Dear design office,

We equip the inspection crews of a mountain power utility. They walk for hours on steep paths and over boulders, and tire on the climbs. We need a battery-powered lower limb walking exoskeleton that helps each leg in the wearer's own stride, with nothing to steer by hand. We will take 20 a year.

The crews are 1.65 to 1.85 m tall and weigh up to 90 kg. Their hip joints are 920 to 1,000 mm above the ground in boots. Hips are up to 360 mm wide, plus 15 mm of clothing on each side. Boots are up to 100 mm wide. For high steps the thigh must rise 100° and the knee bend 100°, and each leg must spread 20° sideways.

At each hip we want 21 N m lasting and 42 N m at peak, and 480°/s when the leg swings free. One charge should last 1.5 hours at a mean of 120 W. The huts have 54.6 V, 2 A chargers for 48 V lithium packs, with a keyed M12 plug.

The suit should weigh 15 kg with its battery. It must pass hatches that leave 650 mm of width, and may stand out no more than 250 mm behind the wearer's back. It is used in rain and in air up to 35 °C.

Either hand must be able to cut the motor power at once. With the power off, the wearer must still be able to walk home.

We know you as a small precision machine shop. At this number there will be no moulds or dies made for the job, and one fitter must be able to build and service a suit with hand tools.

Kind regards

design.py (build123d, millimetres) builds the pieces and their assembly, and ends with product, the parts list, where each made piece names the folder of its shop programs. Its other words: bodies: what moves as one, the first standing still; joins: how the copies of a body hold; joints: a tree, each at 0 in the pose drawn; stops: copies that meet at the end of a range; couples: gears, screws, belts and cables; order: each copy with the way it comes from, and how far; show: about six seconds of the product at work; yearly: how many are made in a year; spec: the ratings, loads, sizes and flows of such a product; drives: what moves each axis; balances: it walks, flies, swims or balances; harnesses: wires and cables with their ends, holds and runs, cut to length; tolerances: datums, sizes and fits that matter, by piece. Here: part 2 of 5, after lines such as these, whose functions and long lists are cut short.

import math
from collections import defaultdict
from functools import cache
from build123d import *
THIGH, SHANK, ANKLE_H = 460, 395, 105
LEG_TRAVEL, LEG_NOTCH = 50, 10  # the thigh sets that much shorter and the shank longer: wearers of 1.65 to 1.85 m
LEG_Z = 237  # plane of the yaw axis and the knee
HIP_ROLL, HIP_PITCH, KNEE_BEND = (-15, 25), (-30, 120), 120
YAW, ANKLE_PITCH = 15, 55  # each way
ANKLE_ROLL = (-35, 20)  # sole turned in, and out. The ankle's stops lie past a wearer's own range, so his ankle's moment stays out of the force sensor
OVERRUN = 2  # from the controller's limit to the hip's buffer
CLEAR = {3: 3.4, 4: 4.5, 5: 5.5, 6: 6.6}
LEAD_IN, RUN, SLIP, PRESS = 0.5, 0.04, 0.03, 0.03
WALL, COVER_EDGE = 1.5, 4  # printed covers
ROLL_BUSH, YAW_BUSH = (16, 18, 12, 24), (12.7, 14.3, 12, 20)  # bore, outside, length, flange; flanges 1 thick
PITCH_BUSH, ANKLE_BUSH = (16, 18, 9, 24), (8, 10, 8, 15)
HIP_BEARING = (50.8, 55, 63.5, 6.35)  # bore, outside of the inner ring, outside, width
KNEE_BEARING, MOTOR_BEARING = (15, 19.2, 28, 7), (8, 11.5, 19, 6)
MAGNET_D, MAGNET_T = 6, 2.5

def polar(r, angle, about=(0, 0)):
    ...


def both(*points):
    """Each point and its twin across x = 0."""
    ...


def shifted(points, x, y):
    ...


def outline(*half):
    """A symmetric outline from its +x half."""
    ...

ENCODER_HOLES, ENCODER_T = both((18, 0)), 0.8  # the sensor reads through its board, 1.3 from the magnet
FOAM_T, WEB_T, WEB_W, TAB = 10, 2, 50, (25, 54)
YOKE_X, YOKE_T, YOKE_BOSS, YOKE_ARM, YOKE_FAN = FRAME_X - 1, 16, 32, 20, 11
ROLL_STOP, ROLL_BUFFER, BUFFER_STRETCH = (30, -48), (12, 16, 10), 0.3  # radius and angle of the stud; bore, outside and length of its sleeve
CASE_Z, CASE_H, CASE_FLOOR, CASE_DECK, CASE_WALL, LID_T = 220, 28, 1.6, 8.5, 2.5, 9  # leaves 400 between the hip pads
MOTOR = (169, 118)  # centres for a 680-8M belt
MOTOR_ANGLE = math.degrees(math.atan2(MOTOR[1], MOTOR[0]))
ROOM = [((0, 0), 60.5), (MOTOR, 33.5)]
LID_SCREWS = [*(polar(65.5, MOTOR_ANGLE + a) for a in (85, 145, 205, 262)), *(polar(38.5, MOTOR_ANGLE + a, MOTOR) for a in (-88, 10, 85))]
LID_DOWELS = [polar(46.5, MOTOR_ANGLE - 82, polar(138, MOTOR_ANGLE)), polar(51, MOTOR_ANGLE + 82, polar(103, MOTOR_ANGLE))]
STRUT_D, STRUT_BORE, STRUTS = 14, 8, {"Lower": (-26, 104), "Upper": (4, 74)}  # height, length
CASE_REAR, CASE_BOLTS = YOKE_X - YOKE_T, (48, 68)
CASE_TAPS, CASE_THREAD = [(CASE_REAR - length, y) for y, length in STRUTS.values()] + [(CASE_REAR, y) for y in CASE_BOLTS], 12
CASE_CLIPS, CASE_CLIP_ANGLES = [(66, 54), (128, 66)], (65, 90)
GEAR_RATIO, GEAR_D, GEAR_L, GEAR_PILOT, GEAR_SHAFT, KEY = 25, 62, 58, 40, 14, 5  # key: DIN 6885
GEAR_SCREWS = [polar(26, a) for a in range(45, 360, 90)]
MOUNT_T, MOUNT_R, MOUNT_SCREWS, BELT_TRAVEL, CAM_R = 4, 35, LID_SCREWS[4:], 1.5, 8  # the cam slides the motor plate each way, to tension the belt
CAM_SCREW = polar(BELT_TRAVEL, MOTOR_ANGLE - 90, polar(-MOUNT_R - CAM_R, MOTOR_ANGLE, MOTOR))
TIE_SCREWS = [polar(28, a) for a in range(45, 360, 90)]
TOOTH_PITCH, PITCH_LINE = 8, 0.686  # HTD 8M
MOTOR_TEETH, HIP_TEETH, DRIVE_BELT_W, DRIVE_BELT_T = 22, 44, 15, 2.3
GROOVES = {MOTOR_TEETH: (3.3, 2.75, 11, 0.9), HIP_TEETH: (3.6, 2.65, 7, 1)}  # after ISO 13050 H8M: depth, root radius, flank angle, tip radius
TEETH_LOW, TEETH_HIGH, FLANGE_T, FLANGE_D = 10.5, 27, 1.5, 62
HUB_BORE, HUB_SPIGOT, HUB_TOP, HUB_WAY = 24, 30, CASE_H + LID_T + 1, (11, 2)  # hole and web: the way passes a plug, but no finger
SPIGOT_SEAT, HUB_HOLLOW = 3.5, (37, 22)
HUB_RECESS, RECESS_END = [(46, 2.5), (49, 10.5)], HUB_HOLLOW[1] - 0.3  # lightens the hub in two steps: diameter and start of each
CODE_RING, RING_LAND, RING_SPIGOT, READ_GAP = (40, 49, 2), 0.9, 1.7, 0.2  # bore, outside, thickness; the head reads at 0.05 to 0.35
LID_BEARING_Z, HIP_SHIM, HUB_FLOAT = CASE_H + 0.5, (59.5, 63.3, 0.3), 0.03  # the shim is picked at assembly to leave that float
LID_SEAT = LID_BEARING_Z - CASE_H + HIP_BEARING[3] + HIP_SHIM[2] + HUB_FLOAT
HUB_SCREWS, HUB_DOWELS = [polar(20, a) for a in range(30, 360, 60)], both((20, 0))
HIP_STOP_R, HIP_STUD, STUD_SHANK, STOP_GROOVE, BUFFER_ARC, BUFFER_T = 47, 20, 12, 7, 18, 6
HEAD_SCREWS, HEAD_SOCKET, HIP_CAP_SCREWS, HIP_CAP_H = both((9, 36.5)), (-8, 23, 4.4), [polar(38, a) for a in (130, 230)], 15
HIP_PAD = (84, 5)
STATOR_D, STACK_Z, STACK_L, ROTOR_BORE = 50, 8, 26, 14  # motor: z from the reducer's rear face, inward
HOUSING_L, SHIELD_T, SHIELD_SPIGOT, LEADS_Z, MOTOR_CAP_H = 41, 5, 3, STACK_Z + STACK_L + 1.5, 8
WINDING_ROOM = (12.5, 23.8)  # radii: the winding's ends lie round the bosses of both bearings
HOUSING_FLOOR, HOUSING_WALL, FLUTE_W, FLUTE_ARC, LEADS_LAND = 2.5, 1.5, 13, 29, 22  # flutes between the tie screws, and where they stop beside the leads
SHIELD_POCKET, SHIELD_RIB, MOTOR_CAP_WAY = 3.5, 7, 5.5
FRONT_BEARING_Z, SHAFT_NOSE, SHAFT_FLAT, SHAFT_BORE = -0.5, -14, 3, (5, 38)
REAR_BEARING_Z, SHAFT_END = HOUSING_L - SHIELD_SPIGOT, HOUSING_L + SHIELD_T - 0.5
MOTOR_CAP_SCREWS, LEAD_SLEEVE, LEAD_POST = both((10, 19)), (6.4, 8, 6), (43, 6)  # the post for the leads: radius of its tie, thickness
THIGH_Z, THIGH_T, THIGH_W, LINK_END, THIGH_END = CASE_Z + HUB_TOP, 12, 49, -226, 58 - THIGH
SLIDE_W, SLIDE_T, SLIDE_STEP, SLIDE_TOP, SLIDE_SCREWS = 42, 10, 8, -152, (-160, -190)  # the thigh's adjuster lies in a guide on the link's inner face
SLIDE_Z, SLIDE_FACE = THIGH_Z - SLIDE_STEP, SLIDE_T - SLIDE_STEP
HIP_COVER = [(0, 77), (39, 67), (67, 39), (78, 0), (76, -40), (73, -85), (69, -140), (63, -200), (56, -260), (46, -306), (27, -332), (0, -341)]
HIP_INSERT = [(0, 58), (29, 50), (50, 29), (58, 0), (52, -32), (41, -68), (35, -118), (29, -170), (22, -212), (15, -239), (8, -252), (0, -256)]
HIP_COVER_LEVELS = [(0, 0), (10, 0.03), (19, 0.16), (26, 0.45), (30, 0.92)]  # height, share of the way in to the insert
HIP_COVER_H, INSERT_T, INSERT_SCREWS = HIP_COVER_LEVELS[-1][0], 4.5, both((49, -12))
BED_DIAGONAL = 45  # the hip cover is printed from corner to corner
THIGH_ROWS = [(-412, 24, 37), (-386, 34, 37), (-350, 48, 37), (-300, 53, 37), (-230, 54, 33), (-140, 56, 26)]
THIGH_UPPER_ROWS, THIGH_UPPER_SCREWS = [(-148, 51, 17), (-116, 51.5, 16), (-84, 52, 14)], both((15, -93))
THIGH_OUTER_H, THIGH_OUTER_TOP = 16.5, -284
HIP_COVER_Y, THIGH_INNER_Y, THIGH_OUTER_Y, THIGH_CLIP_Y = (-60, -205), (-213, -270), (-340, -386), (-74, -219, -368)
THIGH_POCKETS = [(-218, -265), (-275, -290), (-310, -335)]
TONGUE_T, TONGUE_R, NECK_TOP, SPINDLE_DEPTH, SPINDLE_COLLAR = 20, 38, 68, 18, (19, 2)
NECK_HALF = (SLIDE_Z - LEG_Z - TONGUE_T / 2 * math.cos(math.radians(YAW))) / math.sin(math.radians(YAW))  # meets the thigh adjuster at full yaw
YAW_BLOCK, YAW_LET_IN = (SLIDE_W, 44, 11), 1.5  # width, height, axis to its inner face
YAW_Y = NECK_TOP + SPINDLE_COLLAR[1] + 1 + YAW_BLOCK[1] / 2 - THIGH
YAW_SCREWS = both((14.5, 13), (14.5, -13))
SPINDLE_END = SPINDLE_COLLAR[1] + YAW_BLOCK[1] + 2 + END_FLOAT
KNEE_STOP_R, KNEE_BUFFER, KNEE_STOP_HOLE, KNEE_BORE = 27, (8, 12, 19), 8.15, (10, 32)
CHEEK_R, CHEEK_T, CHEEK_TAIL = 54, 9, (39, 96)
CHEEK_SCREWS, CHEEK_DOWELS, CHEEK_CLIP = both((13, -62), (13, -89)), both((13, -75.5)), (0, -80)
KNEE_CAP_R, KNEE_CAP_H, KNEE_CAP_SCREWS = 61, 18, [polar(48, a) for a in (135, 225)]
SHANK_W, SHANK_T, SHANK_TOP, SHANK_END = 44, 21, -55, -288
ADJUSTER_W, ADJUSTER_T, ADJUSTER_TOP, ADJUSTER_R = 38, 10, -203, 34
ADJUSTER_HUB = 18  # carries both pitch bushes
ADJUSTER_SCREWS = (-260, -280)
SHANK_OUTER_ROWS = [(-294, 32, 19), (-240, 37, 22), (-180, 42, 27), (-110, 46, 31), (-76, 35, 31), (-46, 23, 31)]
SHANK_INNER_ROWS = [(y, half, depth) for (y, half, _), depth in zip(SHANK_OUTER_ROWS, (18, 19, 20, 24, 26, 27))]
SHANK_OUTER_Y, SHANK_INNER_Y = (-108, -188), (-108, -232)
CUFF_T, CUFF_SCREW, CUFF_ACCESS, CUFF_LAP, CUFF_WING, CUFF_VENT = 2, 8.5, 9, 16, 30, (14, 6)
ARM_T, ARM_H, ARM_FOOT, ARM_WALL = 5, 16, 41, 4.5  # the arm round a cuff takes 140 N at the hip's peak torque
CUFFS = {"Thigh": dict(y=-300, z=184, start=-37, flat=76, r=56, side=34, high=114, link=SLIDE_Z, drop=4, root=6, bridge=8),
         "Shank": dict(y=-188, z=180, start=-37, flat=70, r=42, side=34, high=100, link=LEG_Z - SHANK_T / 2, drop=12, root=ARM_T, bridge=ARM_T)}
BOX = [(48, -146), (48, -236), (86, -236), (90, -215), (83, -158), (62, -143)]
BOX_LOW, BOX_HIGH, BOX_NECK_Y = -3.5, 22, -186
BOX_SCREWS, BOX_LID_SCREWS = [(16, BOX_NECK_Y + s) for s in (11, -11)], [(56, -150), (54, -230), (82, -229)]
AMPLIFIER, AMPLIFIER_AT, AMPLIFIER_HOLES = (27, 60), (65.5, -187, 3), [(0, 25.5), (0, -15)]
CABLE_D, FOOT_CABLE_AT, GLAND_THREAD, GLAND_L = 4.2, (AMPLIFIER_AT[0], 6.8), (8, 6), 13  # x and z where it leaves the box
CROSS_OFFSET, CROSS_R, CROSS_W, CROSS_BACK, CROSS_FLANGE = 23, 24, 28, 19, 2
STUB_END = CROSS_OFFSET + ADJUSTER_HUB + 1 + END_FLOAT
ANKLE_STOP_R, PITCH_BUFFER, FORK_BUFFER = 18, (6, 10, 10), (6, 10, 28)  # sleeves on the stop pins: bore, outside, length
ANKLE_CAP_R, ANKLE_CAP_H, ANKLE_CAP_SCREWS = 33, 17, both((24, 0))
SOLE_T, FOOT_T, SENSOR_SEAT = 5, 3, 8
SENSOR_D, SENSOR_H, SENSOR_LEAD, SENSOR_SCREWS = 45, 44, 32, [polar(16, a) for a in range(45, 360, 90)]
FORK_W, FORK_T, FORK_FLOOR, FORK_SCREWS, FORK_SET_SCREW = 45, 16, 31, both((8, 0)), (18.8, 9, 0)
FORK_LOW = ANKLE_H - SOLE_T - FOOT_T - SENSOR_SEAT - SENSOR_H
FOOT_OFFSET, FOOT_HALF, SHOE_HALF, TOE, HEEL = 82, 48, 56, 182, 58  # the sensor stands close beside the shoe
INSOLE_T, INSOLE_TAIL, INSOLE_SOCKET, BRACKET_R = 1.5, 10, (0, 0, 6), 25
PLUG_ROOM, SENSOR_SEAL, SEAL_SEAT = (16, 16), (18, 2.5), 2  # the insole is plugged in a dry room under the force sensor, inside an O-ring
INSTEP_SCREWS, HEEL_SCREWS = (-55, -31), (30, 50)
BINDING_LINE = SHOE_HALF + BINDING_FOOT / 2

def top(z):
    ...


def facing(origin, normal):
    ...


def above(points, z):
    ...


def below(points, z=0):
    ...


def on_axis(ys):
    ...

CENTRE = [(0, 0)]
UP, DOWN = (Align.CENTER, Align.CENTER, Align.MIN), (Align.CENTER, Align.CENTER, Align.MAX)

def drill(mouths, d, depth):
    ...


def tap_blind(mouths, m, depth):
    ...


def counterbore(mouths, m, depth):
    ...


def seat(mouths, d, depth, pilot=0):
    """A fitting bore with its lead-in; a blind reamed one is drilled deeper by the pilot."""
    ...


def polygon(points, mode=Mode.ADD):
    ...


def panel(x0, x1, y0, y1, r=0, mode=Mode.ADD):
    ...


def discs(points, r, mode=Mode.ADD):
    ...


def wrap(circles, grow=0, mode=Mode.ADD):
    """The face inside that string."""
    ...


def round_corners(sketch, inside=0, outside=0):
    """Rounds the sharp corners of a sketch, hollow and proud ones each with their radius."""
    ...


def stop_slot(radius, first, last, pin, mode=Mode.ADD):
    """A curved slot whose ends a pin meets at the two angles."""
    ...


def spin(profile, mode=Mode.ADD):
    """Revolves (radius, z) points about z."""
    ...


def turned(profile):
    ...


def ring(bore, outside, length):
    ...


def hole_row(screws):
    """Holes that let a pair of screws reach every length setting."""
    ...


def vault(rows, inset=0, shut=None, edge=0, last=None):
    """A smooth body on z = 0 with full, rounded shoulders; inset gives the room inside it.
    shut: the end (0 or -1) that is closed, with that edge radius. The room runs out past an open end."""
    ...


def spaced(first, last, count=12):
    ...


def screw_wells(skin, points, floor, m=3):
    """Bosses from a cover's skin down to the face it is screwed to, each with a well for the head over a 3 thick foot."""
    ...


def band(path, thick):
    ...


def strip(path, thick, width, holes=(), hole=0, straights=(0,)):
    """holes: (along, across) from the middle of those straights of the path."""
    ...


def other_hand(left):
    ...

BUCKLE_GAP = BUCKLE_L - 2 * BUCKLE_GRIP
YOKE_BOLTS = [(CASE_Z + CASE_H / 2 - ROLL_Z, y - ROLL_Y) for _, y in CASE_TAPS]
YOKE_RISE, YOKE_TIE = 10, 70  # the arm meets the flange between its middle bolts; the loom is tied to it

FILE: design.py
@cache
def make_left_hip_yoke():
    """x outward from the roll axis, z forward. Its arm takes the hip's torque in twist, and runs at full thickness and in wide fillets into the flange."""
    (radius, angle), reach, edge = ROLL_STOP, YOKE_BOLTS[0][0], 7
    ends = [angle - limit for limit in HIP_ROLL[::-1]]
    with BuildPart() as yoke:
        with BuildSketch() as arm:
            Circle(14)
            wrap([((0, 0), YOKE_ARM / 2), (polar(reach - 3, YOKE_RISE), YOKE_ARM / 2)])
            wrap([(YOKE_BOLTS[0], edge), (YOKE_BOLTS[-1], edge)])
            round_corners(arm, 10)
        extrude(amount=YOKE_T)
        with BuildSketch() as fan:
            add(arm.sketch)
            wrap([((0, 0), 14), *[(polar(radius, a), ROLL_BUFFER[1] / 2 + 3.5) for a in spaced(*ends, 3)], (polar(radius + 4, YOKE_RISE), 6)])
            round_corners(fan, 8)
        extrude(amount=YOKE_FAN)
        with BuildSketch():  # blind, so that it keeps the buffer on its stud
            stop_slot(radius, *ends, ROLL_BUFFER[1])
        extrude(amount=YOKE_FAN - WALL, mode=Mode.SUBTRACT)
        Cylinder(14, YOKE_BOSS, align=UP)
        seat(above(CENTRE, YOKE_BOSS) + below(CENTRE), ROLL_BUSH[1], YOKE_BOSS)
        drill(above(YOKE_BOLTS, YOKE_T), CLEAR[6], YOKE_T)
    return yoke.part


def make_right_hip_yoke():
    return other_hand(make_left_hip_yoke())


# ======== Hip drive
def turned_by(points, angle):
    return [polar(math.hypot(x, y), math.degrees(math.atan2(y, x)) + angle) for x, y in points]


def case_plan():
    wrap(ROOM, CASE_WALL)
    discs(LID_SCREWS + LID_DOWELS, 5.5)


@cache
def make_left_hip_case():
    (low_y, low_l), (high_y, high_l) = STRUTS.values()
    with BuildPart() as case:
        with BuildSketch() as rim:
            case_plan()
            round_corners(rim, 4.5)
        extrude(amount=CASE_H)
        with BuildSketch() as plan:
            case_plan()
            panel(40, CASE_REAR - low_l, low_y - 10, 0)
            panel(80, CASE_REAR - high_l, high_y - 10, 30)
            panel(CASE_REAR - 20, CASE_REAR, CASE_BOLTS[0] - 9, MOTOR[1])
            round_corners(plan, 4.5)
        extrude(amount=(CASE_H + STRUT_D) / 2)
        with BuildSketch():  # web behind the struts
            polygon([(60, low_y - 10), (CASE_REAR, low_y - 10), (CASE_REAR, MOTOR[1]), MOTOR])
            with Locations((164, 27)):
                SlotOverall(34, 9, mode=Mode.SUBTRACT)
            discs([(165, 45)], 5, Mode.SUBTRACT)
        extrude(amount=CASE_FLOOR)
        with BuildSketch(top(CASE_DECK)):
            wrap(ROOM)
        extrude(amount=CASE_H, mode=Mode.SUBTRACT)
        with BuildSketch(top(CASE_FLOOR)) as floor:
            wrap(ROOM)
            discs(CENTRE, 42, Mode.SUBTRACT)
            discs([MOTOR], MOUNT_R + 3, Mode.SUBTRACT)
            discs([CAM_SCREW], CAM_R + 1, Mode.SUBTRACT)
            round_corners(floor, outside=6.5)
            discs(CASE_CLIPS, 4, Mode.SUBTRACT)
        extrude(amount=CASE_H, mode=Mode.SUBTRACT)
        seat(above(CENTRE, CASE_DECK), *HIP_BEARING[2:])
        drill(below(CENTRE), HIP_BEARING[2] - 4, CASE_DECK)
        drill(below([MOTOR]), GEAR_D + 2 * BELT_TRAVEL, CASE_DECK)
        drill(below([CAM_SCREW]), 4, CASE_DECK)
        tap_blind(above(LID_SCREWS, CASE_H) + below(MOUNT_SCREWS), 4, 9)
        seat(above(LID_DOWELS, CASE_H), 5, 7, pilot=1)
        drill(below(CASE_CLIPS + turned_by(HEAD_SCREWS + HIP_CAP_SCREWS, MOTOR_ANGLE)), 3, CASE_DECK)
        tap_blind([facing((x, y, CASE_H / 2), (1, 0, 0)) for x, y in CASE_TAPS], 6, CASE_THREAD)
    return case.part


def make_right_hip_case():
    return other_hand(make_left_hip_case())


HIP_STOPS = (-90 - HIP_PITCH[1] - OVERRUN, -90 - HIP_PITCH[0] + OVERRUN)  # where the stud meets its buffers


@cache
def make_left_hip_lid():
    groove = (HIP_STOP_R, HIP_STOPS[0] - BUFFER_ARC, HIP_STOPS[1] + BUFFER_ARC)
    with BuildPart() as lid:
        with BuildSketch() as plan:
            case_plan()
            round_corners(plan, 4.5)
        extrude(amount=LID_T)
        with BuildSketch() as pocket:
            wrap(ROOM)
            discs(CENTRE, 37, Mode.SUBTRACT)
            with Locations(Rot(0, 0, sum(HIP_STOPS) / 2)):  # full thickness round the groove
                panel(-HIP_STUD, 80, -80, 80, mode=Mode.SUBTRACT)
            round_corners(pocket, outside=4.5)
        extrude(amount=LID_T - CASE_FLOOR, mode=Mode.SUBTRACT)
        with BuildSketch(top(LID_T)):
            stop_slot(*groove, HIP_STUD)
        extrude(amount=-STOP_GROOVE, mode=Mode.SUBTRACT)
        seat(below(CENTRE), HIP_BEARING[2], LID_SEAT)
        drill(below(CENTRE), HIP_BEARING[2] - 4, LID_T)
        counterbore(above(LID_SCREWS, LID_T), 4, LID_T)
        seat(below(LID_DOWELS), 5 + SLIP, LID_T)
    return lid.part


def make_right_hip_lid():
    return other_hand(make_left_hip_lid())


STUD_R, STUD_HEAD = (STUD_SHANK + PRESS) / 2, HUB_TOP - CASE_H - LID_T + STOP_GROOVE - 0.7
HIP_STOP_STUD = [(0, -STUD_HEAD), (HIP_STUD / 2 - LEAD_IN, -STUD_HEAD), (HIP_STUD / 2, LEAD_IN - STUD_HEAD), (HIP_STUD / 2, 0), (STUD_R, 0),
                 (STUD_R, THIGH_T - 2), (STUD_R - LEAD_IN, THIGH_T - 1), (0, THIGH_T - 1)]


def make_hip_stop_stud():
    """Pressed into the thigh link up to its head, which runs in the lid's groove."""
    return turned(HIP_STOP_STUD)


def make_hip_buffer():
    """Fills one end of the lid's groove and cups the stud: 8 MPa at peak torque. For a wearer with less reach it is cut longer."""
    with BuildPart() as buffer:
        with BuildSketch():
            stop_slot(HIP_STOP_R, 0, BUFFER_ARC, HIP_STUD)
            panel(0, 2 * HIP_STOP_R, -HIP_STUD, 4, mode=Mode.SUBTRACT)
            discs([(HIP_STOP_R, 0)], HIP_STUD / 2, Mode.SUBTRACT)
        extrude(amount=BUFFER_T / 2, both=True)
    return buffer.part


def make_motor_plate():
    """Carries the reducer, and slides on the case along the belt. Turned over, it serves the other hip."""
    slots = [Location(p, MOTOR_ANGLE) for p in shifted(MOUNT_SCREWS, -MOTOR[0], -MOTOR[1])]
    with BuildPart() as plate:
        with BuildSketch() as plan:
            Circle(MOUNT_R)
            with Locations(*slots):
                Circle(6.5)
            round_corners(plan, 4.5)
            with Locations(*slots):
                SlotCenterToCenter(2 * BELT_TRAVEL, CLEAR[4], mode=Mode.SUBTRACT)
        extrude(amount=MOUNT_T / 2, both=True)
        seat(above(CENTRE, MOUNT_T / 2) + below(CENTRE, -MOUNT_T / 2), GEAR_PILOT, MOUNT_T)
        drill(above(GEAR_SCREWS, MOUNT_T / 2), CLEAR[5], MOUNT_T)
    return plate.part


def make_tension_cam():
    """Turned by a 6 mm hexagon key in its tail until the belt is taut, then screwed tight; it backs the motor plate against the belt's pull."""
    tail = (-16, BELT_TRAVEL)
    with BuildPart() as cam:
        with BuildSketch():
            wrap([((0, BELT_TRAVEL), CAM_R), (tail, 7.5)])
            Circle(2.1, mode=Mode.SUBTRACT)
            with Locations(tail):
                RegularPolygon(3.1, 6, major_radius=False, mode=Mode.SUBTRACT)
        extrude(amount=MOUNT_T / 2, both=True)
    return cam.part


def make_lower_strut():
    return ring(STRUT_BORE, STRUT_D, STRUTS["Lower"][1])


def make_upper_strut():
    return ring(STRUT_BORE, STRUT_D, STRUTS["Upper"][1])


def tip_radius(teeth):
    return teeth * TOOTH_PITCH / (2 * math.pi) - PITCH_LINE


def belt_grooves(teeth):
    """Round roots, flared flanks and rounded tips."""
    (deep, root, flank, tip), r = GROOVES[teeth], tip_radius(teeth)
    centre = (r - deep + root, 0)
    foot = polar(root, 90 + flank, centre)
    beside = Vector(polar(root + tip, 90 + flank, centre))  # the tip's centre lies on a parallel to the flank
    along = Vector(polar(1, flank))
    run = math.sqrt(beside.dot(along) ** 2 + (r - tip) ** 2 - beside.length ** 2) - beside.dot(along)
    crest = (beside + along * run).normalized() * r
    with BuildSketch(mode=Mode.PRIVATE) as groove:
        with BuildLine():
            RadiusArc((r - deep, 0), foot, root)
            Line(foot, polar(run, flank, foot))
            RadiusArc(polar(run, flank, foot), crest, -tip)
            Polyline(crest, (r + 1, crest.Y), (r + 1, 0))
            mirror(about=Plane.XZ)
        make_face()
    with BuildSketch(top(TEETH_LOW)) as grooves:
        with PolarLocations(0, teeth):
            add(groove.sketch)
    extrude(grooves.sketch, TEETH_HIGH - TEETH_LOW, (0, 0, 1), mode=Mode.SUBTRACT)


PULLEY_FOOT, KEYWAY = TEETH_LOW - FLANGE_T, GEAR_SHAFT / 2 + 2.3
MOTOR_PULLEY = [(GEAR_SHAFT / 2 + LEAD_IN, PULLEY_FOOT), (FLANGE_D / 2, PULLEY_FOOT), (FLANGE_D / 2, TEETH_LOW), (tip_radius(MOTOR_TEETH), TEETH_LOW),
                (tip_radius(MOTOR_TEETH), TEETH_HIGH), (GEAR_SHAFT / 2, TEETH_HIGH), (GEAR_SHAFT / 2, PULLEY_FOOT + LEAD_IN)]


def make_motor_pulley():
    with BuildPart() as pulley:
        spin(MOTOR_PULLEY)
        belt_grooves(MOTOR_TEETH)
        drill(above([polar(16, a) for a in range(30, 360, 60)], TEETH_HIGH), 10, TEETH_HIGH)
        with BuildSketch():
            panel(0, KEYWAY, -KEY / 2, KEY / 2)
        extrude(amount=TEETH_HIGH, mode=Mode.SUBTRACT)
    return pulley.part


def make_pulley_flange():
    return ring(CLEAR[5], FLANGE_D, FLANGE_T)


JOURNAL_R, SHOULDER_R, SPIGOT_R = (HIP_BEARING[0] - SLIP) / 2, HIP_BEARING[1] / 2 - 0.2, (HUB_SPIGOT - RUN) / 2
RING_R, HUB_END = (CODE_RING[0] - SLIP) / 2, RING_LAND - RING_SPIGOT
HIP_PULLEY = [(HUB_HOLLOW[0] / 2 + 0.3, HUB_END), (RING_R - 0.3, HUB_END), (RING_R, HUB_END + 0.3), (RING_R, RING_LAND),
              (JOURNAL_R - LEAD_IN, RING_LAND), (JOURNAL_R, RING_LAND + LEAD_IN), (JOURNAL_R, CASE_DECK), (SHOULDER_R, CASE_DECK), (SHOULDER_R, TEETH_LOW),
              (tip_radius(HIP_TEETH), TEETH_LOW), (tip_radius(HIP_TEETH), TEETH_HIGH), (SHOULDER_R, TEETH_HIGH), (SHOULDER_R, LID_BEARING_Z), (JOURNAL_R, LID_BEARING_Z),
              (JOURNAL_R, HUB_TOP - LEAD_IN), (JOURNAL_R - LEAD_IN, HUB_TOP), (SPIGOT_R, HUB_TOP), (SPIGOT_R, HUB_TOP + 3 - LEAD_IN), (SPIGOT_R - LEAD_IN, HUB_TOP + 3),
              (HUB_BORE / 2 + 1, HUB_TOP + 3), (HUB_BORE / 2, HUB_TOP + 2), (HUB_BORE / 2, HUB_HOLLOW[1] + 1), (HUB_BORE / 2 + 1, HUB_HOLLOW[1]),
              (HUB_HOLLOW[0] / 2, HUB_HOLLOW[1]), (HUB_HOLLOW[0] / 2, HUB_END + 0.3)]


def make_hip_pulley():
    """Pulley and hollow hip hub in one, with a bearing journal on each side. The encoder ring's spigot and land are turned with the inner journal."""
    with BuildPart() as pulley:
        spin(HIP_PULLEY)
        for d, start in HUB_RECESS:
            drill(below(CENTRE, start), d, RECESS_END - start)
        belt_grooves(HIP_TEETH)
        with BuildSketch(top(TEETH_LOW + 3)):
            Circle(49.5)
            Circle(SHOULDER_R, mode=Mode.SUBTRACT)
        extrude(amount=TEETH_HIGH, mode=Mode.SUBTRACT)
        drill(above([polar(38, a) for a in range(0, 360, 40)], TEETH_HIGH), 18, TEETH_HIGH)
        tap_blind(above(HUB_SCREWS, HUB_TOP), 5, 11)
        seat(above(HUB_DOWELS, HUB_TOP), 4, 8, pilot=1)
    return pulley.part


def make_hip_shim():
    """Behind the lid's bearing; cut in thicknesses of 0.1 to 0.5."""
    return ring(*HIP_SHIM)


SEAT_R, SEAT_END = MOTOR_BEARING[2] / 2, FRONT_BEARING_Z + MOTOR_BEARING[3]
PILOT_R = (GEAR_PILOT - RUN) / 2
MOTOR_HOUSING = [(7.5, -2), (PILOT_R - LEAD_IN, -2), (PILOT_R, LEAD_IN - 2), (PILOT_R, 0), (GEAR_D / 2, 0), (GEAR_D / 2, HOUSING_L), (STATOR_D / 2 + LEAD_IN, HOUSING_L),
                 (STATOR_D / 2, HOUSING_L - LEAD_IN), (STATOR_D / 2, STACK_Z), (WINDING_ROOM[1], STACK_Z), (WINDING_ROOM[1], SEAT_END), (SEAT_R + LEAD_IN, SEAT_END),
                 (SEAT_R, SEAT_END - LEAD_IN), (SEAT_R, FRONT_BEARING_Z), (7.5, FRONT_BEARING_Z)]


def winding_room(low, high):
    inner, outer = WINDING_ROOM
    spin([(inner, low), (outer, low), (outer, high), (inner, high)], Mode.SUBTRACT)


def make_motor_housing():
    """Takes the bonded stator's heat to the open air, and through its floor to the reducer and the hip case."""
    flutes = [(a - FLUTE_ARC, a + FLUTE_ARC) for a in (0, 180, 270)] + [(90 + s * LEADS_LAND, 90 + s * FLUTE_ARC) for s in (1, -1)]
    with BuildPart() as housing:
        spin(MOTOR_HOUSING)
        winding_room(HOUSING_FLOOR, SEAT_END)
        with BuildSketch(top(HOUSING_FLOOR)):
            for ends in flutes:
                SlotArc(Edge.make_three_point_arc(*(polar((STATOR_D + FLUTE_W) / 2 + HOUSING_WALL, a) for a in spaced(*ends, 3))), FLUTE_W)
        extrude(amount=HOUSING_L, mode=Mode.SUBTRACT)
        drill(above(TIE_SCREWS, HOUSING_L), 3.5, HOUSING_L)
        drill([facing((0, GEAR_D / 2, LEADS_Z), (0, 1, 0))], LEAD_SLEEVE[1], 8)
    return housing.part


REGISTER_R, SHIELD_FLOOR = (STATOR_D - RUN) / 2, MOTOR_BEARING[3] - SHIELD_SPIGOT + 0.3
END_SHIELD = [(SEAT_R + LEAD_IN, -SHIELD_SPIGOT), (REGISTER_R - LEAD_IN, -SHIELD_SPIGOT), (REGISTER_R, LEAD_IN - SHIELD_SPIGOT), (REGISTER_R, 0), (GEAR_D / 2, 0),
              (GEAR_D / 2, SHIELD_T), (7.5, SHIELD_T), (7.5, SHIELD_FLOOR), (SEAT_R, SHIELD_FLOOR), (SEAT_R, LEAD_IN - SHIELD_SPIGOT)]


def make_end_shield():
    with BuildPart() as shield:
        spin(END_SHIELD)
        winding_room(-SHIELD_SPIGOT, 0)
        with BuildSketch() as pockets:  # lightening, between the tapped holes
            Circle(WINDING_ROOM[1])
            Circle(WINDING_ROOM[0], mode=Mode.SUBTRACT)
            Rectangle(GEAR_D, SHIELD_RIB, mode=Mode.SUBTRACT)
            discs(MOTOR_CAP_SCREWS, SHIELD_RIB / 2, Mode.SUBTRACT)
            round_corners(pockets, outside=3.2)
        extrude(amount=SHIELD_POCKET, mode=Mode.SUBTRACT)
        drill(above(TIE_SCREWS, SHIELD_T), CLEAR[3], SHIELD_T)
        drill(above(ENCODER_HOLES + MOTOR_CAP_SCREWS, SHIELD_T), 3, SHIELD_T + SHIELD_SPIGOT)
    return shield.part


SHAFT_R, ROTOR_R, MAGNET_R = MOTOR_BEARING[0] / 2, (ROTOR_BORE - RUN) / 2, MAGNET_D / 2 + 0.05
ROTOR_SHAFT = [(0, SHAFT_NOSE), (SHAFT_R - LEAD_IN, SHAFT_NOSE), (SHAFT_R, SHAFT_NOSE + LEAD_IN), (SHAFT_R, SEAT_END), (5.5, SEAT_END), (5.5, STACK_Z - 2), (8.5, STACK_Z - 2),
               (8.5, STACK_Z - 1), (ROTOR_R, STACK_Z - 1), (ROTOR_R, STACK_Z + STACK_L + 1), (5.5, STACK_Z + STACK_L + 2.5), (5.5, REAR_BEARING_Z), (SHAFT_R, REAR_BEARING_Z),
               (SHAFT_R, SHAFT_END - 0.3), (SHAFT_R - 0.3, SHAFT_END), (0, SHAFT_END)]

def make_rotor_shaft():
    with BuildPart() as shaft:
        spin(ROTOR_SHAFT)
        drill(above(CENTRE, SHAFT_END), 2 * MAGNET_R, MAGNET_T)
        drill(above(CENTRE, SHAFT_END), *SHAFT_BORE)
        with BuildSketch(top(SHAFT_NOSE)):  # the flat that drives the sun gear
            panel(-SHAFT_R, SHAFT_R, SHAFT_FLAT, SHAFT_R + 1)
        extrude(amount=12, mode=Mode.SUBTRACT)
    return shaft.part


def dome(r, high, edge, inset=0):
    """A round cap's body with a rounded shoulder."""
    solid = Solid.make_cylinder(r - inset, high - inset)
    return solid.fillet(edge - inset, [solid.edges().sort_by(Axis.Z)[-1]])


def make_motor_cap():
    """Covers the encoder board only. It is low, to pass the upper belt post at full hip roll."""
    size = (GEAR_D / 2, MOTOR_CAP_H, 2.5)
    with BuildPart() as cap:
        add(dome(*size))
        with BuildSketch():
            Circle(GEAR_D / 2 - WALL)
            discs(TIE_SCREWS, 5, Mode.SUBTRACT)
        extrude(amount=MOTOR_CAP_H - WALL, mode=Mode.SUBTRACT)
        drill(below(TIE_SCREWS), 7, MOTOR_CAP_H)
        screw_wells(dome(*size, WALL / 2), MOTOR_CAP_SCREWS, 0)
        with BuildSketch():  # the motor's and the encoder's wires are tied to the two faces of this post
            panel(-9, 9, -LEAD_POST[0] - 5, -GEAR_D / 2 - 0.5, 2)
            discs(both((9, -LEAD_POST[0])), 2.5, Mode.SUBTRACT)
        extrude(amount=-LEAD_POST[1])
        with Locations((0, -GEAR_D / 2 - 2)):
            Box(18, 8, MOTOR_CAP_WAY, align=UP)
        with Locations((0, -GEAR_D / 2 - 1)):  # way out for the encoder's wires
            Box(9, 10, MOTOR_CAP_WAY, align=UP, mode=Mode.SUBTRACT)
    return cap.part


def make_hip_inner_cap():
    """Covers the ring encoder and the wires that leave the hub."""
    size = (50, HIP_CAP_H, 8)
    with BuildPart() as cap:
        add(dome(*size))
        add(dome(*size, WALL), mode=Mode.SUBTRACT)
        screw_wells(dome(*size, WALL / 2), HIP_CAP_SCREWS, 0)
        with Locations((46, 0)):
            Box(16, 36, 10, align=UP, mode=Mode.SUBTRACT)
    return cap.part


def make_hip_pad():
    with BuildPart() as pad:
        Cylinder(HIP_PAD[0] / 2, HIP_PAD[1], align=UP)
        drill(below(HIP_CAP_SCREWS), 12, HIP_PAD[1])
    return pad.part


# ======== Thigh
def cuff_screws(name):
    return both((CUFF_SCREW, CUFFS[name]["y"]))


def make_thigh_link():
    with BuildPart() as link:
        with BuildSketch() as plan:
            Circle(28)
            panel(-THIGH_W / 2, THIGH_W / 2, LINK_END, 0)
            round_corners(plan, 20, 2)
            for s in (1, -1):
                panel(s * 9, s * 20, -86, -28, 5.2, Mode.SUBTRACT)
                panel(s * 6.5, s * 18.5, LINK_END + 8, -100, 5.5, Mode.SUBTRACT)
        extrude(amount=THIGH_T)
        with BuildSketch():  # guide for the adjuster
            panel(-SLIDE_W / 2 - 0.1, SLIDE_W / 2 + 0.1, LINK_END - 20, SLIDE_TOP + LEG_TRAVEL + 1, 6.5)
        extrude(amount=SLIDE_FACE, mode=Mode.SUBTRACT)
        seat(below(CENTRE), HUB_SPIGOT, SPIGOT_SEAT)
        seat(above(CENTRE, THIGH_T), HUB_BORE + 2, THIGH_T - SPIGOT_SEAT - HUB_WAY[1])
        drill(above(CENTRE, THIGH_T), HUB_WAY[0], THIGH_T)
        counterbore(above(HUB_SCREWS, THIGH_T), 5, THIGH_T)
        seat(below(HUB_DOWELS), 4 + SLIP, THIGH_T)
        seat(below([(0, -HIP_STOP_R)]), STUD_SHANK, THIGH_T)
        drill(below(on_axis(HIP_COVER_Y + THIGH_CLIP_Y[:2]) + THIGH_UPPER_SCREWS), 3, THIGH_T)
        drill(below(on_axis(hole_row(SLIDE_SCREWS))), 5, THIGH_T)
    return link.part


def make_thigh_adjuster():
    """The lower half of the thigh: knee, cuff and black covers move with it."""
    half = SLIDE_W / 2
    with BuildPart() as adjuster:
        with BuildSketch():
            panel(-half, half, THIGH_END, SLIDE_TOP, 7)
            for ends in THIGH_POCKETS:
                panel(7 - half, half - 7, *ends, 6.5, Mode.SUBTRACT)
            with Locations(*both((11.5, -184))):
                SlotOverall(52, 9, rotation=90, mode=Mode.SUBTRACT)
        extrude(amount=SLIDE_T)
        with Locations((0, YAW_Y)):  # slot that locates the yaw block
            Box(60, YAW_BLOCK[1] + 0.1, YAW_LET_IN, align=UP, mode=Mode.SUBTRACT)
        counterbore(above(shifted(YAW_SCREWS, 0, YAW_Y), SLIDE_T), 5, SLIDE_T)
        drill(below(on_axis(SLIDE_SCREWS)), CLEAR[5], SLIDE_T)
        drill(below(on_axis(THIGH_INNER_Y + THIGH_OUTER_Y + THIGH_CLIP_Y[2:])), 3, SLIDE_T)
        drill(below(cuff_screws("Thigh")), 5, SLIDE_T)
    return adjuster.part


def teardrop(z, share, inset=0):
    """A closed curve that share of the way from the hip cover's outline to its insert's."""
    points = [Vector(*a, z) * (1 - share) + Vector(*b, z) * share for a, b in zip(outline(*HIP_COVER), outline(*HIP_INSERT))]
    inward = [(after - before).normalized().cross(Vector(0, 0, 1)) for before, after in zip([points[-1], *points], [*points[1:], points[0]])]
    rim = outline(*HIP_COVER)
    knots = [0]
    for a, b in zip(rim, [*rim[1:], rim[0]]):
        knots.append(knots[-1] + math.dist(a, b))
    return Wire([Edge.make_spline([p + n * inset for p, n in zip(points, inward)], periodic=True, parameters=knots)])


def make_hip_cover():
    room = [teardrop(max(z - WALL * z / HIP_COVER_H, 1.5), share, WALL) for z, share in HIP_COVER_LEVELS]
    reach = THIGH_OUTER_TOP + LEG_TRAVEL
    with BuildPart() as cover:
        add(Solid.make_loft([teardrop(z, share) for z, share in HIP_COVER_LEVELS]))
        add(Solid.make_loft(room), mode=Mode.SUBTRACT)
        with BuildSketch():  # the floor is open round the link
            wrap([((0, 0), 60), ((0, -270), 38)])
        extrude(amount=3, mode=Mode.SUBTRACT)
        with BuildSketch(Plane.YZ):  # the thigh's outer cover slides under its tip
            polygon([(-THIGH, -1), (reach + 30, -1), (reach, THIGH_OUTER_H + 0.5), (-THIGH, THIGH_OUTER_H + 0.5)])
        extrude(amount=80, both=True, mode=Mode.SUBTRACT)
        with Locations(*above(on_axis(HIP_COVER_Y), THIGH_T)):
            Cylinder(4.5, HIP_COVER_H - THIGH_T - 1, align=UP)
        with Locations(*above(INSERT_SCREWS, HIP_COVER_H)):
            Cylinder(4, 7, align=DOWN)
        drill(above(on_axis(HIP_COVER_Y), HIP_COVER_H), CLEAR[3], HIP_COVER_H)
        drill(above(INSERT_SCREWS, HIP_COVER_H), 4, 5)  # heat-set inserts
        drill(above(CENTRE, HIP_COVER_H), 90, 5)  # reach to the hub's screws, under the insert
    with BuildPart() as laid:
        add(cover.part, rotation=(0, 0, BED_DIAGONAL))
    return laid.part


def make_hip_insert():
    """The crowned service lid of the hip cover."""
    with BuildPart() as lid:
        add(Solid.make_loft([teardrop(0, 1), teardrop(2.8, 1, 1.6), teardrop(INSERT_T, 1, 5)]))
        add(Solid.make_loft([teardrop(0, 1, 5), teardrop(INSERT_T - WALL, 1, 6)]), mode=Mode.SUBTRACT)
        screws = on_axis(HIP_COVER_Y) + INSERT_SCREWS
        with Locations(*screws):
            Cylinder(5, INSERT_T - WALL + 0.2, align=UP)
        drill(above(screws, INSERT_T), CLEAR[3], INSERT_T)
        drill(above(screws, INSERT_T), 6.6, INSERT_T - 3)
    return lid.part


def make_thigh_outer_cover():
    rows = [(y, half, THIGH_OUTER_H) for y, half, _ in THIGH_ROWS]
    with BuildPart() as cover:
        add(vault(rows, last=THIGH_OUTER_TOP))
        add(vault(rows, WALL, last=THIGH_OUTER_TOP), mode=Mode.SUBTRACT)
        screw_wells(vault(rows, WALL / 2, last=THIGH_OUTER_TOP), on_axis(THIGH_OUTER_Y), SLIDE_FACE)
        drill(below([(0, THIGH_OUTER_TOP)]), 60, 40)  # way for the wires, under the hip cover
        drill(below([(0, -THIGH)]), 2 * KNEE_CAP_R + 11, 40)  # room for the knee to yaw
    return cover.part


def inner_cover(rows, shut, screws, floor, knee, gap, cuff, keys=()):
    edge = 0 if shut is None else COVER_EDGE
    with BuildPart() as cover:
        add(vault(rows, 0, shut, edge))
        add(vault(rows, WALL, shut, edge), mode=Mode.SUBTRACT)
        screw_wells(vault(rows, WALL / 2), on_axis(screws), floor)
        drill(below([(0, knee)]), 2 * (CHEEK_R + gap), 40)
        for y in keys:  # the length screws come out through these
            drill(below([(0, y)]), 10, 40)
        with BuildSketch():
            with Locations((0, CUFFS[cuff]["y"])):
                RectangleRounded(ARM_FOOT + 4, ARM_H + 1, 1)
        extrude(amount=40, mode=Mode.SUBTRACT)
    return cover.part


def make_thigh_inner_cover():
    return inner_cover(THIGH_ROWS, None, THIGH_INNER_Y, SLIDE_STEP, -THIGH, 8.5, "Thigh", SLIDE_SCREWS)


def make_thigh_upper_cover():
    """Stays on the link; the inner cover slides over it."""
    with BuildPart() as cover:
        add(vault(THIGH_UPPER_ROWS, 0, -1, 3))
        add(vault(THIGH_UPPER_ROWS, WALL, -1, 3), mode=Mode.SUBTRACT)
        screw_wells(vault(THIGH_UPPER_ROWS, WALL / 2), THIGH_UPPER_SCREWS, 0)
        with BuildSketch():  # way for the length screws
            panel(-6, 6, LINK_END, SLIDE_SCREWS[0] + LEG_TRAVEL + 6, 5)
        extrude(amount=40, mode=Mode.SUBTRACT)
    return cover.part


def make_yaw_block():
    width, high, inner = YAW_BLOCK
    face = SLIDE_Z - LEG_Z + YAW_LET_IN
    with BuildPart() as block:
        with BuildSketch(Plane.XZ) as plan:
            panel(-width / 2, width / 2, 0.5, face)
            Circle(inner)
            round_corners(plan, 8.5)
        extrude(amount=high / 2, both=True)
        seat([facing((0, s * high / 2, 0), (0, s, 0)) for s in (1, -1)], YAW_BUSH[1], high)
        tap_blind(above(YAW_SCREWS, face), 5, 10)
    return block.part


SPINDLE_SEAT_R, SPINDLE_R = (YAW_BUSH[0] + PRESS) / 2, (YAW_BUSH[0] - RUN) / 2
YAW_SPINDLE = [(0, -SPINDLE_DEPTH), (SPINDLE_SEAT_R - LEAD_IN, -SPINDLE_DEPTH), (SPINDLE_SEAT_R, 1 - SPINDLE_DEPTH), (SPINDLE_SEAT_R, 0), (SPINDLE_COLLAR[0] / 2, 0),
               (SPINDLE_COLLAR[0] / 2, SPINDLE_COLLAR[1]), (SPINDLE_R, SPINDLE_COLLAR[1]), (SPINDLE_R, SPINDLE_END - LEAD_IN), (SPINDLE_R - LEAD_IN, SPINDLE_END), (0, SPINDLE_END)]


def make_yaw_spindle():
    """Pressed into the knee tongue up to its collar, and drawn down by a screw through its bore."""
    with BuildPart() as spindle:
        spin(YAW_SPINDLE)
        drill(above(CENTRE, SPINDLE_END), CLEAR[6], SPINDLE_END + SPINDLE_DEPTH)
    return spindle.part


# ======== Knee
def make_knee_tongue():
    with BuildPart() as tongue:
        with BuildSketch() as plan:
            Circle(TONGUE_R)
            panel(-NECK_HALF, NECK_HALF, 0, NECK_TOP)
            round_corners(plan, 8)
        extrude(amount=TONGUE_T / 2, both=True)
        with BuildSketch():
            stop_slot(KNEE_STOP_R, -90, KNEE_BEND - 90, KNEE_BUFFER[1])
            stop_slot(24.5, 132, 222, 19)  # lightening
        extrude(amount=TONGUE_T, both=True, mode=Mode.SUBTRACT)
        seat(above(CENTRE, TONGUE_T / 2) + below(CENTRE, -TONGUE_T / 2), KNEE_SEAT, TONGUE_T)
        neck = [facing((0, NECK_TOP, 0), (0, 1, 0))]
        seat(neck, YAW_BUSH[0], SPINDLE_DEPTH + 0.5, pilot=1)
        tap_blind(neck, 6, SPINDLE_DEPTH + 13)
    return tongue.part


KNEE_SEAT, KNEE_PRESS, KNEE_JOURNAL_R, KNEE_END = 20, 0.07, (KNEE_BEARING[0] + 0.01) / 2, SHANK_T / 2 + CHEEK_T - 0.5
KNEE_HALF = [((KNEE_SEAT + KNEE_PRESS) / 2, SHANK_T / 2 - 1), (KNEE_SEAT / 2 - 0.1, SHANK_T / 2 - 0.2), (KNEE_SEAT / 2 - 1, SHANK_T / 2), (KNEE_JOURNAL_R, SHANK_T / 2),
             (KNEE_JOURNAL_R, KNEE_END - LEAD_IN), (KNEE_JOURNAL_R - LEAD_IN, KNEE_END), (0, KNEE_END)]
KNEE_SHAFT = [(r, -z) for r, z in KNEE_HALF[::-1]] + KNEE_HALF


def make_knee_shaft():
    with BuildPart() as shaft:
        spin(KNEE_SHAFT)
        drill(above(CENTRE, KNEE_END), 2 * MAGNET_R, MAGNET_T)
        drill(below(CENTRE, -KNEE_END), *KNEE_BORE)
    return shaft.part


def make_knee_cheek():
    """One piece serves both sides of both knees; z = 0 lies on the shank link."""
    cap_screws = both(*KNEE_CAP_SCREWS)
    with BuildPart() as cheek:
        with BuildSketch() as plan:
            Circle(CHEEK_R)
            panel(-CHEEK_TAIL[0] / 2, CHEEK_TAIL[0] / 2, -CHEEK_TAIL[1], 0)
            round_corners(plan, 4.5, 6)
        extrude(amount=CHEEK_T)
        with BuildSketch(top(1.6)) as pockets:
            Circle(CHEEK_R - 2)
            wrap([((0, 0), 17), (ENCODER_HOLES[0], 4.5), ((0, 0), 17), (ENCODER_HOLES[1], 4.5)], mode=Mode.SUBTRACT)
            polygon(outline((11, -CHEEK_R), (1.5, CHEEK_R)), Mode.SUBTRACT)
            discs(cap_screws, 5, Mode.SUBTRACT)
            round_corners(pockets, outside=4.5)
            panel(-6.5, 6.5, CHEEK_CLIP[1] + 5, -CHEEK_R - 1, 4.5)
        extrude(amount=CHEEK_T, mode=Mode.SUBTRACT)
        seat(below(CENTRE), KNEE_BEARING[2], KNEE_BEARING[3] + 0.1)
        drill(below(CENTRE), KNEE_BEARING[2] - 4, CHEEK_T)
        counterbore(above(CHEEK_SCREWS, CHEEK_T), 5, CHEEK_T)
        seat(below(CHEEK_DOWELS), 4 + SLIP, CHEEK_T)
        seat(below([(0, -KNEE_STOP_R)]), KNEE_STOP_HOLE, CHEEK_T)
        drill(below(ENCODER_HOLES + cap_screws + [CHEEK_CLIP]), 3, CHEEK_T)
    return cheek.part


def make_knee_cap():
    """Its skirt is open behind, where the wires from the thigh swing."""
    size = (KNEE_CAP_R, KNEE_CAP_H + CHEEK_T, 4.5)
    with BuildPart() as cap:
        add(dome(*size))
        add(dome(*size, 2 * WALL), mode=Mode.SUBTRACT)
        with BuildSketch():
            polygon([(0, 0), polar(100, -120), (100, -100), (100, 100), polar(100, 120)])
        extrude(amount=size[1] - 5, mode=Mode.SUBTRACT)
        screw_wells(dome(*size, WALL), KNEE_CAP_SCREWS, CHEEK_T)
        spin([(0, size[1] - 1), (KNEE_CAP_R - 8, size[1] - 1), (KNEE_CAP_R - 6, size[1]), (0, size[1])], Mode.SUBTRACT)  # dished face
    return cap.part


# ======== Shank
def make_shank_link():
    face = SHANK_T / 2
    with BuildPart() as link:
        with BuildSketch() as plan:
            polygon(outline((SHANK_W / 2, SHANK_END), (SHANK_W / 2, -166), (18, -108), (18, SHANK_TOP)))
            round_corners(plan, 40, 5)
            with BuildSketch(mode=Mode.SUBTRACT) as window:
                polygon(outline((18.5, -170), (14.5, -113)))
                round_corners(window, outside=6.5)
            panel(-12, 12, CUFFS["Shank"]["y"] + 6, -160, 6.5, Mode.SUBTRACT)  # lightening
            panel(-8, 8, -103, SHANK_TOP - 4, 6.5, Mode.SUBTRACT)
        extrude(amount=face, both=True)
        with BuildSketch(top(face)):  # guide for the adjuster
            panel(-ADJUSTER_W / 2 - 0.1, ADJUSTER_W / 2 + 0.1, SHANK_END - 20, ADJUSTER_TOP + 1, 6.5)
        extrude(amount=-ADJUSTER_T, mode=Mode.SUBTRACT)
        with BuildSketch(top(-face)):
            with Locations(*both((12.5, -242))):
                SlotOverall(82, 14, rotation=90)
        extrude(amount=SHANK_T - ADJUSTER_T - 1.5, mode=Mode.SUBTRACT)
        drill(above(CHEEK_SCREWS + cuff_screws("Shank") + on_axis(ADJUSTER_SCREWS), face), 5, SHANK_T)
        seat(above(CHEEK_DOWELS, face), 4, SHANK_T)
        drill(above(on_axis({*SHANK_OUTER_Y, *SHANK_INNER_Y}) + both(*BOX_SCREWS), face), 3, SHANK_T)
    return link.part


def make_shank_adjuster():
    """Its origin is the ankle's pitch axis."""
    with BuildPart() as adjuster:
        with BuildSketch() as plan:
            Circle(ADJUSTER_R)
            panel(-ADJUSTER_W / 2, ADJUSTER_W / 2, 0, SHANK + ADJUSTER_TOP)
            round_corners(plan, 45, 7)
        extrude(amount=ADJUSTER_T)
        with BuildSketch() as windows:  # a window, and a cross brace below it
            panel(-11, 11, 76, 102)
            polygon([(-13, 70), (13, 70), (0, 54)])
            for s in (1, -1):
                polygon([(s * 15, 65), (s * 3, 50), (s * 17, 33)])
            round_corners(windows, outside=2.7)
            with Locations(*both((10.5, 147))):
                SlotOverall(78, 9, rotation=90)
            stop_slot(ANKLE_STOP_R, 90 - ANKLE_PITCH, 90 + ANKLE_PITCH, PITCH_BUFFER[1])
        extrude(amount=ADJUSTER_T, mode=Mode.SUBTRACT)
        with BuildSketch(top(1.6)):
            stop_slot(22.5, 216, 324, 17)  # lightening
        extrude(amount=ADJUSTER_T, mode=Mode.SUBTRACT)
        Cylinder(PITCH_BUSH[3] / 2, ADJUSTER_HUB, align=UP)
        seat(above(CENTRE, ADJUSTER_HUB) + below(CENTRE), PITCH_BUSH[1], ADJUSTER_HUB)
        drill(below(on_axis(SHANK + y for y in hole_row(ADJUSTER_SCREWS))), CLEAR[5], ADJUSTER_T)
        drill(below(ANKLE_CAP_SCREWS), 3, ADJUSTER_T)
    return adjuster.part


@cache
def make_left_shank_cover():
    with BuildPart() as cover:
        add(vault(SHANK_OUTER_ROWS, 0, 0, COVER_EDGE))
        add(vault(SHANK_OUTER_ROWS, WALL, 0, COVER_EDGE), mode=Mode.SUBTRACT)
        screw_wells(vault(SHANK_OUTER_ROWS, WALL / 2), on_axis(SHANK_OUTER_Y), SHANK_T / 2)
        drill(below(CENTRE), 2 * KNEE_CAP_R + 1, 40)
        drill(below(on_axis(ADJUSTER_SCREWS)), 11, 40)  # the length screws come out through these
        with Locations((0, SHANK_OUTER_ROWS[0][0])):
            Box(ADJUSTER_W + 1, 10, SHANK_T / 2 + 0.5, align=UP, mode=Mode.SUBTRACT)
        with Locations((40, BOX_NECK_Y)):
            Box(30, 19, BOX_HIGH + 0.5, align=UP, mode=Mode.SUBTRACT)
    return cover.part


def make_right_shank_cover():
    return other_hand(make_left_shank_cover())


def make_shank_inner_cover():
    return inner_cover(SHANK_INNER_ROWS, 0, SHANK_INNER_Y, SHANK_T / 2, 0, 1, "Shank")


@cache
def make_left_amplifier_box():
    """Stands behind the shank on a hollow neck, through which the wires come."""
    face, posts = SHANK_T / 2, shifted(AMPLIFIER_HOLES, *AMPLIFIER_AT[:2])
    with BuildPart() as box:
        with BuildSketch(top(BOX_LOW)) as plan:
            polygon(BOX)
            round_corners(plan, outside=6)
        extrude(amount=BOX_HIGH - BOX_LOW)
        with BuildSketch(top(0.5)):
            panel(SHANK_W / 2 + 3, BOX[0][0], BOX_NECK_Y - 9, BOX_NECK_Y + 9)
        extrude(amount=BOX_HIGH - 0.5)
        with BuildSketch(top(face)):
            panel(11, SHANK_W / 2 + 7, BOX_NECK_Y - 16, BOX_NECK_Y + 16, 3)
        extrude(amount=2)
        with BuildSketch(top(BOX_LOW + WALL)):
            add(plan.sketch_local)
            offset(amount=-WALL)
            discs(BOX_LID_SCREWS, 4.5, Mode.SUBTRACT)
        extrude(amount=BOX_HIGH - BOX_LOW, mode=Mode.SUBTRACT)
        with Locations((38, BOX_NECK_Y, face + 2)):
            Box(30, 14, BOX_HIGH - face - 3.5, align=UP, mode=Mode.SUBTRACT)
        with Locations(*above(posts, BOX_LOW)):
            Cylinder(3.6, AMPLIFIER_AT[2] - BOX_LOW, align=UP)
        drill(above(posts, AMPLIFIER_AT[2]) + above(BOX_LID_SCREWS, BOX_HIGH), 4, 5)  # heat-set inserts
        drill(below(BOX_SCREWS, face), CLEAR[3], 2)
        drill([facing((FOOT_CABLE_AT[0], BOX[1][1], FOOT_CABLE_AT[1]), (0, -1, 0))], GLAND_THREAD[0], WALL)
    return box.part


def make_right_amplifier_box():
    return other_hand(make_left_amplifier_box())


def make_amplifier_lid():
    with BuildPart() as lid:
        with BuildSketch() as plan:
            polygon(BOX)
            round_corners(plan, outside=6)
            discs(BOX_LID_SCREWS, CLEAR[3] / 2, Mode.SUBTRACT)
        extrude(amount=WALL / 2, both=True)
    return lid.part


# ======== Cuffs: x along the shell's flat, y in toward the leg
def cuff_paths(name):
    """Path, thickness and width of a cuff's pad and of its two straps."""
    c = CUFFS[name]
    corner, to_buckle = (c["r"] + CUFF_T, 90), (c["side"] - BUCKLE_GAP) / 2
    return {"pad": ([c["flat"], (c["r"] - FOAM_T, 90), CUFF_WING], FOAM_T, c["high"] + 10, shifted(both((CUFF_SCREW, 0)), -c["start"] - c["flat"] / 2, 0), CUFF_ACCESS),
            "front pad": ([2, (corner[0] - FOAM_T, 50), c["side"], (corner[0] - FOAM_T, 50), 2], FOAM_T, WEB_W + 16),
            "long strap": ([c["side"] - CUFF_WING + CUFF_LAP, corner, c["flat"], corner, to_buckle], WEB_T, WEB_W),
            "short strap": ([to_buckle, corner, CUFF_LAP], WEB_T, WEB_W)}


def cuff_holes(name):
    """Mouths on the shell's inside: over the two screws into the link, and of the two that hold the shell to its arm."""
    c = CUFFS[name]
    return ([facing((s * CUFF_SCREW - c["start"], 0, 0), (0, 1, 0)) for s in (1, -1)],
            [facing((-c["start"], 0, 0), (0, 1, 0)), facing((c["flat"] + c["r"], c["r"] + (CUFF_WING - CUFF_LAP) / 2, 0), (-1, 0, 0))])


def cuff_arm(name):
    """Stands off the link on a hollow foot, and reaches round the leg outside the shell."""
    c, (access, screws) = CUFFS[name], cuff_holes(name)
    reach, first = c["link"] - c["z"], -c["start"] - ARM_FOOT / 2
    with BuildPart() as arm:
        with BuildSketch() as plan:
            with Locations((first, -CUFF_T), (first, ARM_T - CUFF_T - c["root"])):  # tapers from its root to its tip
                add(band([c["flat"] - first, (c["r"] + CUFF_T, 90), CUFF_WING - CUFF_LAP - 0.5], ARM_T))
            panel(first, first + ARM_FOOT, -reach, -CUFF_T)
            round_corners(plan, 3.2)
            panel(first + ARM_WALL, first + ARM_FOOT - ARM_WALL, ARM_T - reach, -CUFF_T - c["bridge"], 3.2, Mode.SUBTRACT)
        extrude(amount=ARM_H / 2, both=True)
        drill(access, CLEAR[5], reach)
        drill(access, CUFF_ACCESS, CUFF_T + c["bridge"] + 1)
        drill(screws, 3, CUFF_T + c["bridge"])
    return arm.part


def cuff_shell(name):
    c, (access, screws) = CUFFS[name], cuff_holes(name)
    with BuildPart() as shell:
        extrude(band([c["flat"], (c["r"], 90), CUFF_WING], CUFF_T), c["high"] / 2, both=True)
        fillet(shell.edges().filter_by(lambda e: abs(e.length - CUFF_T) < 0.01), 14)
        drill(access, CUFF_ACCESS, CUFF_T)
        drill(screws, CLEAR[3], CUFF_T)
        for z in range(-35, 36, 7):  # the straps are stitched on through these
            drill([facing((CUFF_LAP / 2, 0, z), (0, 1, 0)), facing((c["flat"] + c["r"], c["r"] + CUFF_WING - CUFF_LAP / 2, z), (-1, 0, 0))], 2, CUFF_T)
        with BuildSketch(Plane((*polar(c["r"], -40, (c["flat"], c["r"])), 0), x_dir=(*polar(1, 50), 0), z_dir=(*polar(1, -40), 0))):  # vents
            with Locations(*on_axis((c["high"] / 2 - 10, 10 - c["high"] / 2))):
                SlotOverall(*CUFF_VENT)
        extrude(amount=2 * CUFF_T, both=True, mode=Mode.SUBTRACT)
    return shell.part


def make_thigh_cuff_arm():
    return cuff_arm("Thigh")


def make_shank_cuff_arm():
    return cuff_arm("Shank")


def make_thigh_cuff():
    return cuff_shell("Thigh")


def make_shank_cuff():
    return cuff_shell("Shank")


def make_thigh_pad():
    return strip(*cuff_paths("Thigh")["pad"])


def make_thigh_front_pad():
    """Spreads the push of hip extension, under strap and buckle."""
    return strip(*cuff_paths("Thigh")["front pad"])


def make_shank_pad():
    return strip(*cuff_paths("Shank")["pad"])


def make_thigh_long_strap():
    return strip(*cuff_paths("Thigh")["long strap"])


def make_thigh_short_strap():
    return strip(*cuff_paths("Thigh")["short strap"])


def make_shank_long_strap():
    return strip(*cuff_paths("Shank")["long strap"])


def make_shank_short_strap():
    return strip(*cuff_paths("Shank")["short strap"])


# ======== Ankle and foot
STUB_R = (PITCH_BUSH[0] - RUN) / 2
ANKLE_CROSS = [(0, -CROSS_BACK), (CROSS_R, -CROSS_BACK), (CROSS_R, CROSS_OFFSET - 1), (STUB_R + LEAD_IN, CROSS_OFFSET - 1), (STUB_R, CROSS_OFFSET - 1 + LEAD_IN),
               (STUB_R, STUB_END - LEAD_IN), (STUB_R - LEAD_IN, STUB_END), (0, STUB_END)]


def cross_section():
    """The cross as seen along its roll axis, in (z, y): a head for the pitch stop, and a notch in which the fork's buffer swings."""
    (first, last), face = (limit - 90 for limit in ANKLE_ROLL), CROSS_OFFSET - 1 - CROSS_FLANGE
    with BuildSketch(mode=Mode.PRIVATE) as section:
        polygon([(face, CROSS_R), (9, CROSS_R), (9, 8.5), (-5.5, 8.5), (-CROSS_BACK, -6), (-CROSS_BACK, -12), (-10, -ANKLE_STOP_R), (face, -ANKLE_STOP_R)])
        fillet(section.vertices().filter_by(lambda v: 0 < v.Y < CROSS_R - 1), 5.5)
        stop_slot(ANKLE_STOP_R, first, last, FORK_BUFFER[1], Mode.SUBTRACT)
    return section.sketch


def make_ankle_cross():
    with BuildPart() as cross:
        extrude(Plane.ZY * cross_section(), CROSS_W / 2, both=True)
        with Locations((0, 0, CROSS_OFFSET - 1 - CROSS_FLANGE)):
            Cylinder(CROSS_R + 1, STUB_END, align=UP)
        spin(ANKLE_CROSS, Mode.INTERSECT)
        seat([facing((s * CROSS_W / 2, 0, 0), (s, 0, 0)) for s in (1, -1)], ANKLE_BUSH[1], CROSS_W)
        drill([facing((CROSS_W / 2, -2, 13), (1, 0, 0))], 10.5, CROSS_W)  # lightening
        seat(above([(0, ANKLE_STOP_R)], CROSS_OFFSET - 1), PITCH_BUFFER[0], 10, pilot=1)
        tap_blind(above(CENTRE, STUB_END), 6, 12)
    return cross.part


def make_ankle_cap():
    size = (ANKLE_CAP_R, ANKLE_CAP_H, 5)
    with BuildPart() as cap:
        add(dome(*size))
        add(dome(*size, WALL), mode=Mode.SUBTRACT)
        screw_wells(dome(*size, WALL / 2), ANKLE_CAP_SCREWS, 0)
    return cap.part


def make_ankle_fork():
    gap = CROSS_W / 2 + 1.1
    with BuildPart() as fork:
        with BuildSketch():
            panel(-FORK_W / 2, FORK_W / 2, -FORK_LOW, 9)
            panel(-gap, gap, -FORK_FLOOR, 9, mode=Mode.SUBTRACT)
        extrude(amount=FORK_T / 2, both=True)
        seat([facing((FORK_W / 2, 0, 0), (1, 0, 0))], ANKLE_BUSH[0], FORK_W)
        seat([facing((FORK_W / 2, -ANKLE_STOP_R, 0), (1, 0, 0))], FORK_BUFFER[0], FORK_W)
        drill([facing(FORK_SET_SCREW, (0, 1, 0))], 3, FORK_SET_SCREW[1])
        mouths = [facing((x, -FORK_FLOOR, 0), (0, 1, 0)) for x, _ in FORK_SCREWS]
        drill(mouths, CLEAR[5], FORK_LOW)
        drill(mouths, 10, FORK_LOW - FORK_FLOOR - 8)
    return fork.part


def make_sensor_bracket():
    """Bedded on the foot plate in sealant, which also fills the groove round the insole's tail."""
    with BuildPart() as bracket:
        Cylinder(BRACKET_R, SENSOR_SEAT + 2, align=UP)
        seat(above(CENTRE, SENSOR_SEAT + 2), SENSOR_D + 0.2, 2)
        drill(below(SENSOR_SCREWS), CLEAR[5], SENSOR_SEAT)
        drill(below(CENTRE), PLUG_ROOM[0], SENSOR_SEAT)
        drill(above(CENTRE, SENSOR_SEAT), SENSOR_SEAL[0] + 2 * SENSOR_SEAL[1], SEAL_SEAT)
        with BuildSketch():
            panel(-INSOLE_TAIL / 2 - 0.3, INSOLE_TAIL / 2 + 0.3, 0, BRACKET_R)
        extrude(amount=INSOLE_T + 0.2, mode=Mode.SUBTRACT)
    return bracket.part


BINDING_SCREWS = [(x, FOOT_OFFSET + s * BINDING_LINE) for x in INSTEP_SCREWS + HEEL_SCREWS for s in (1, -1)]
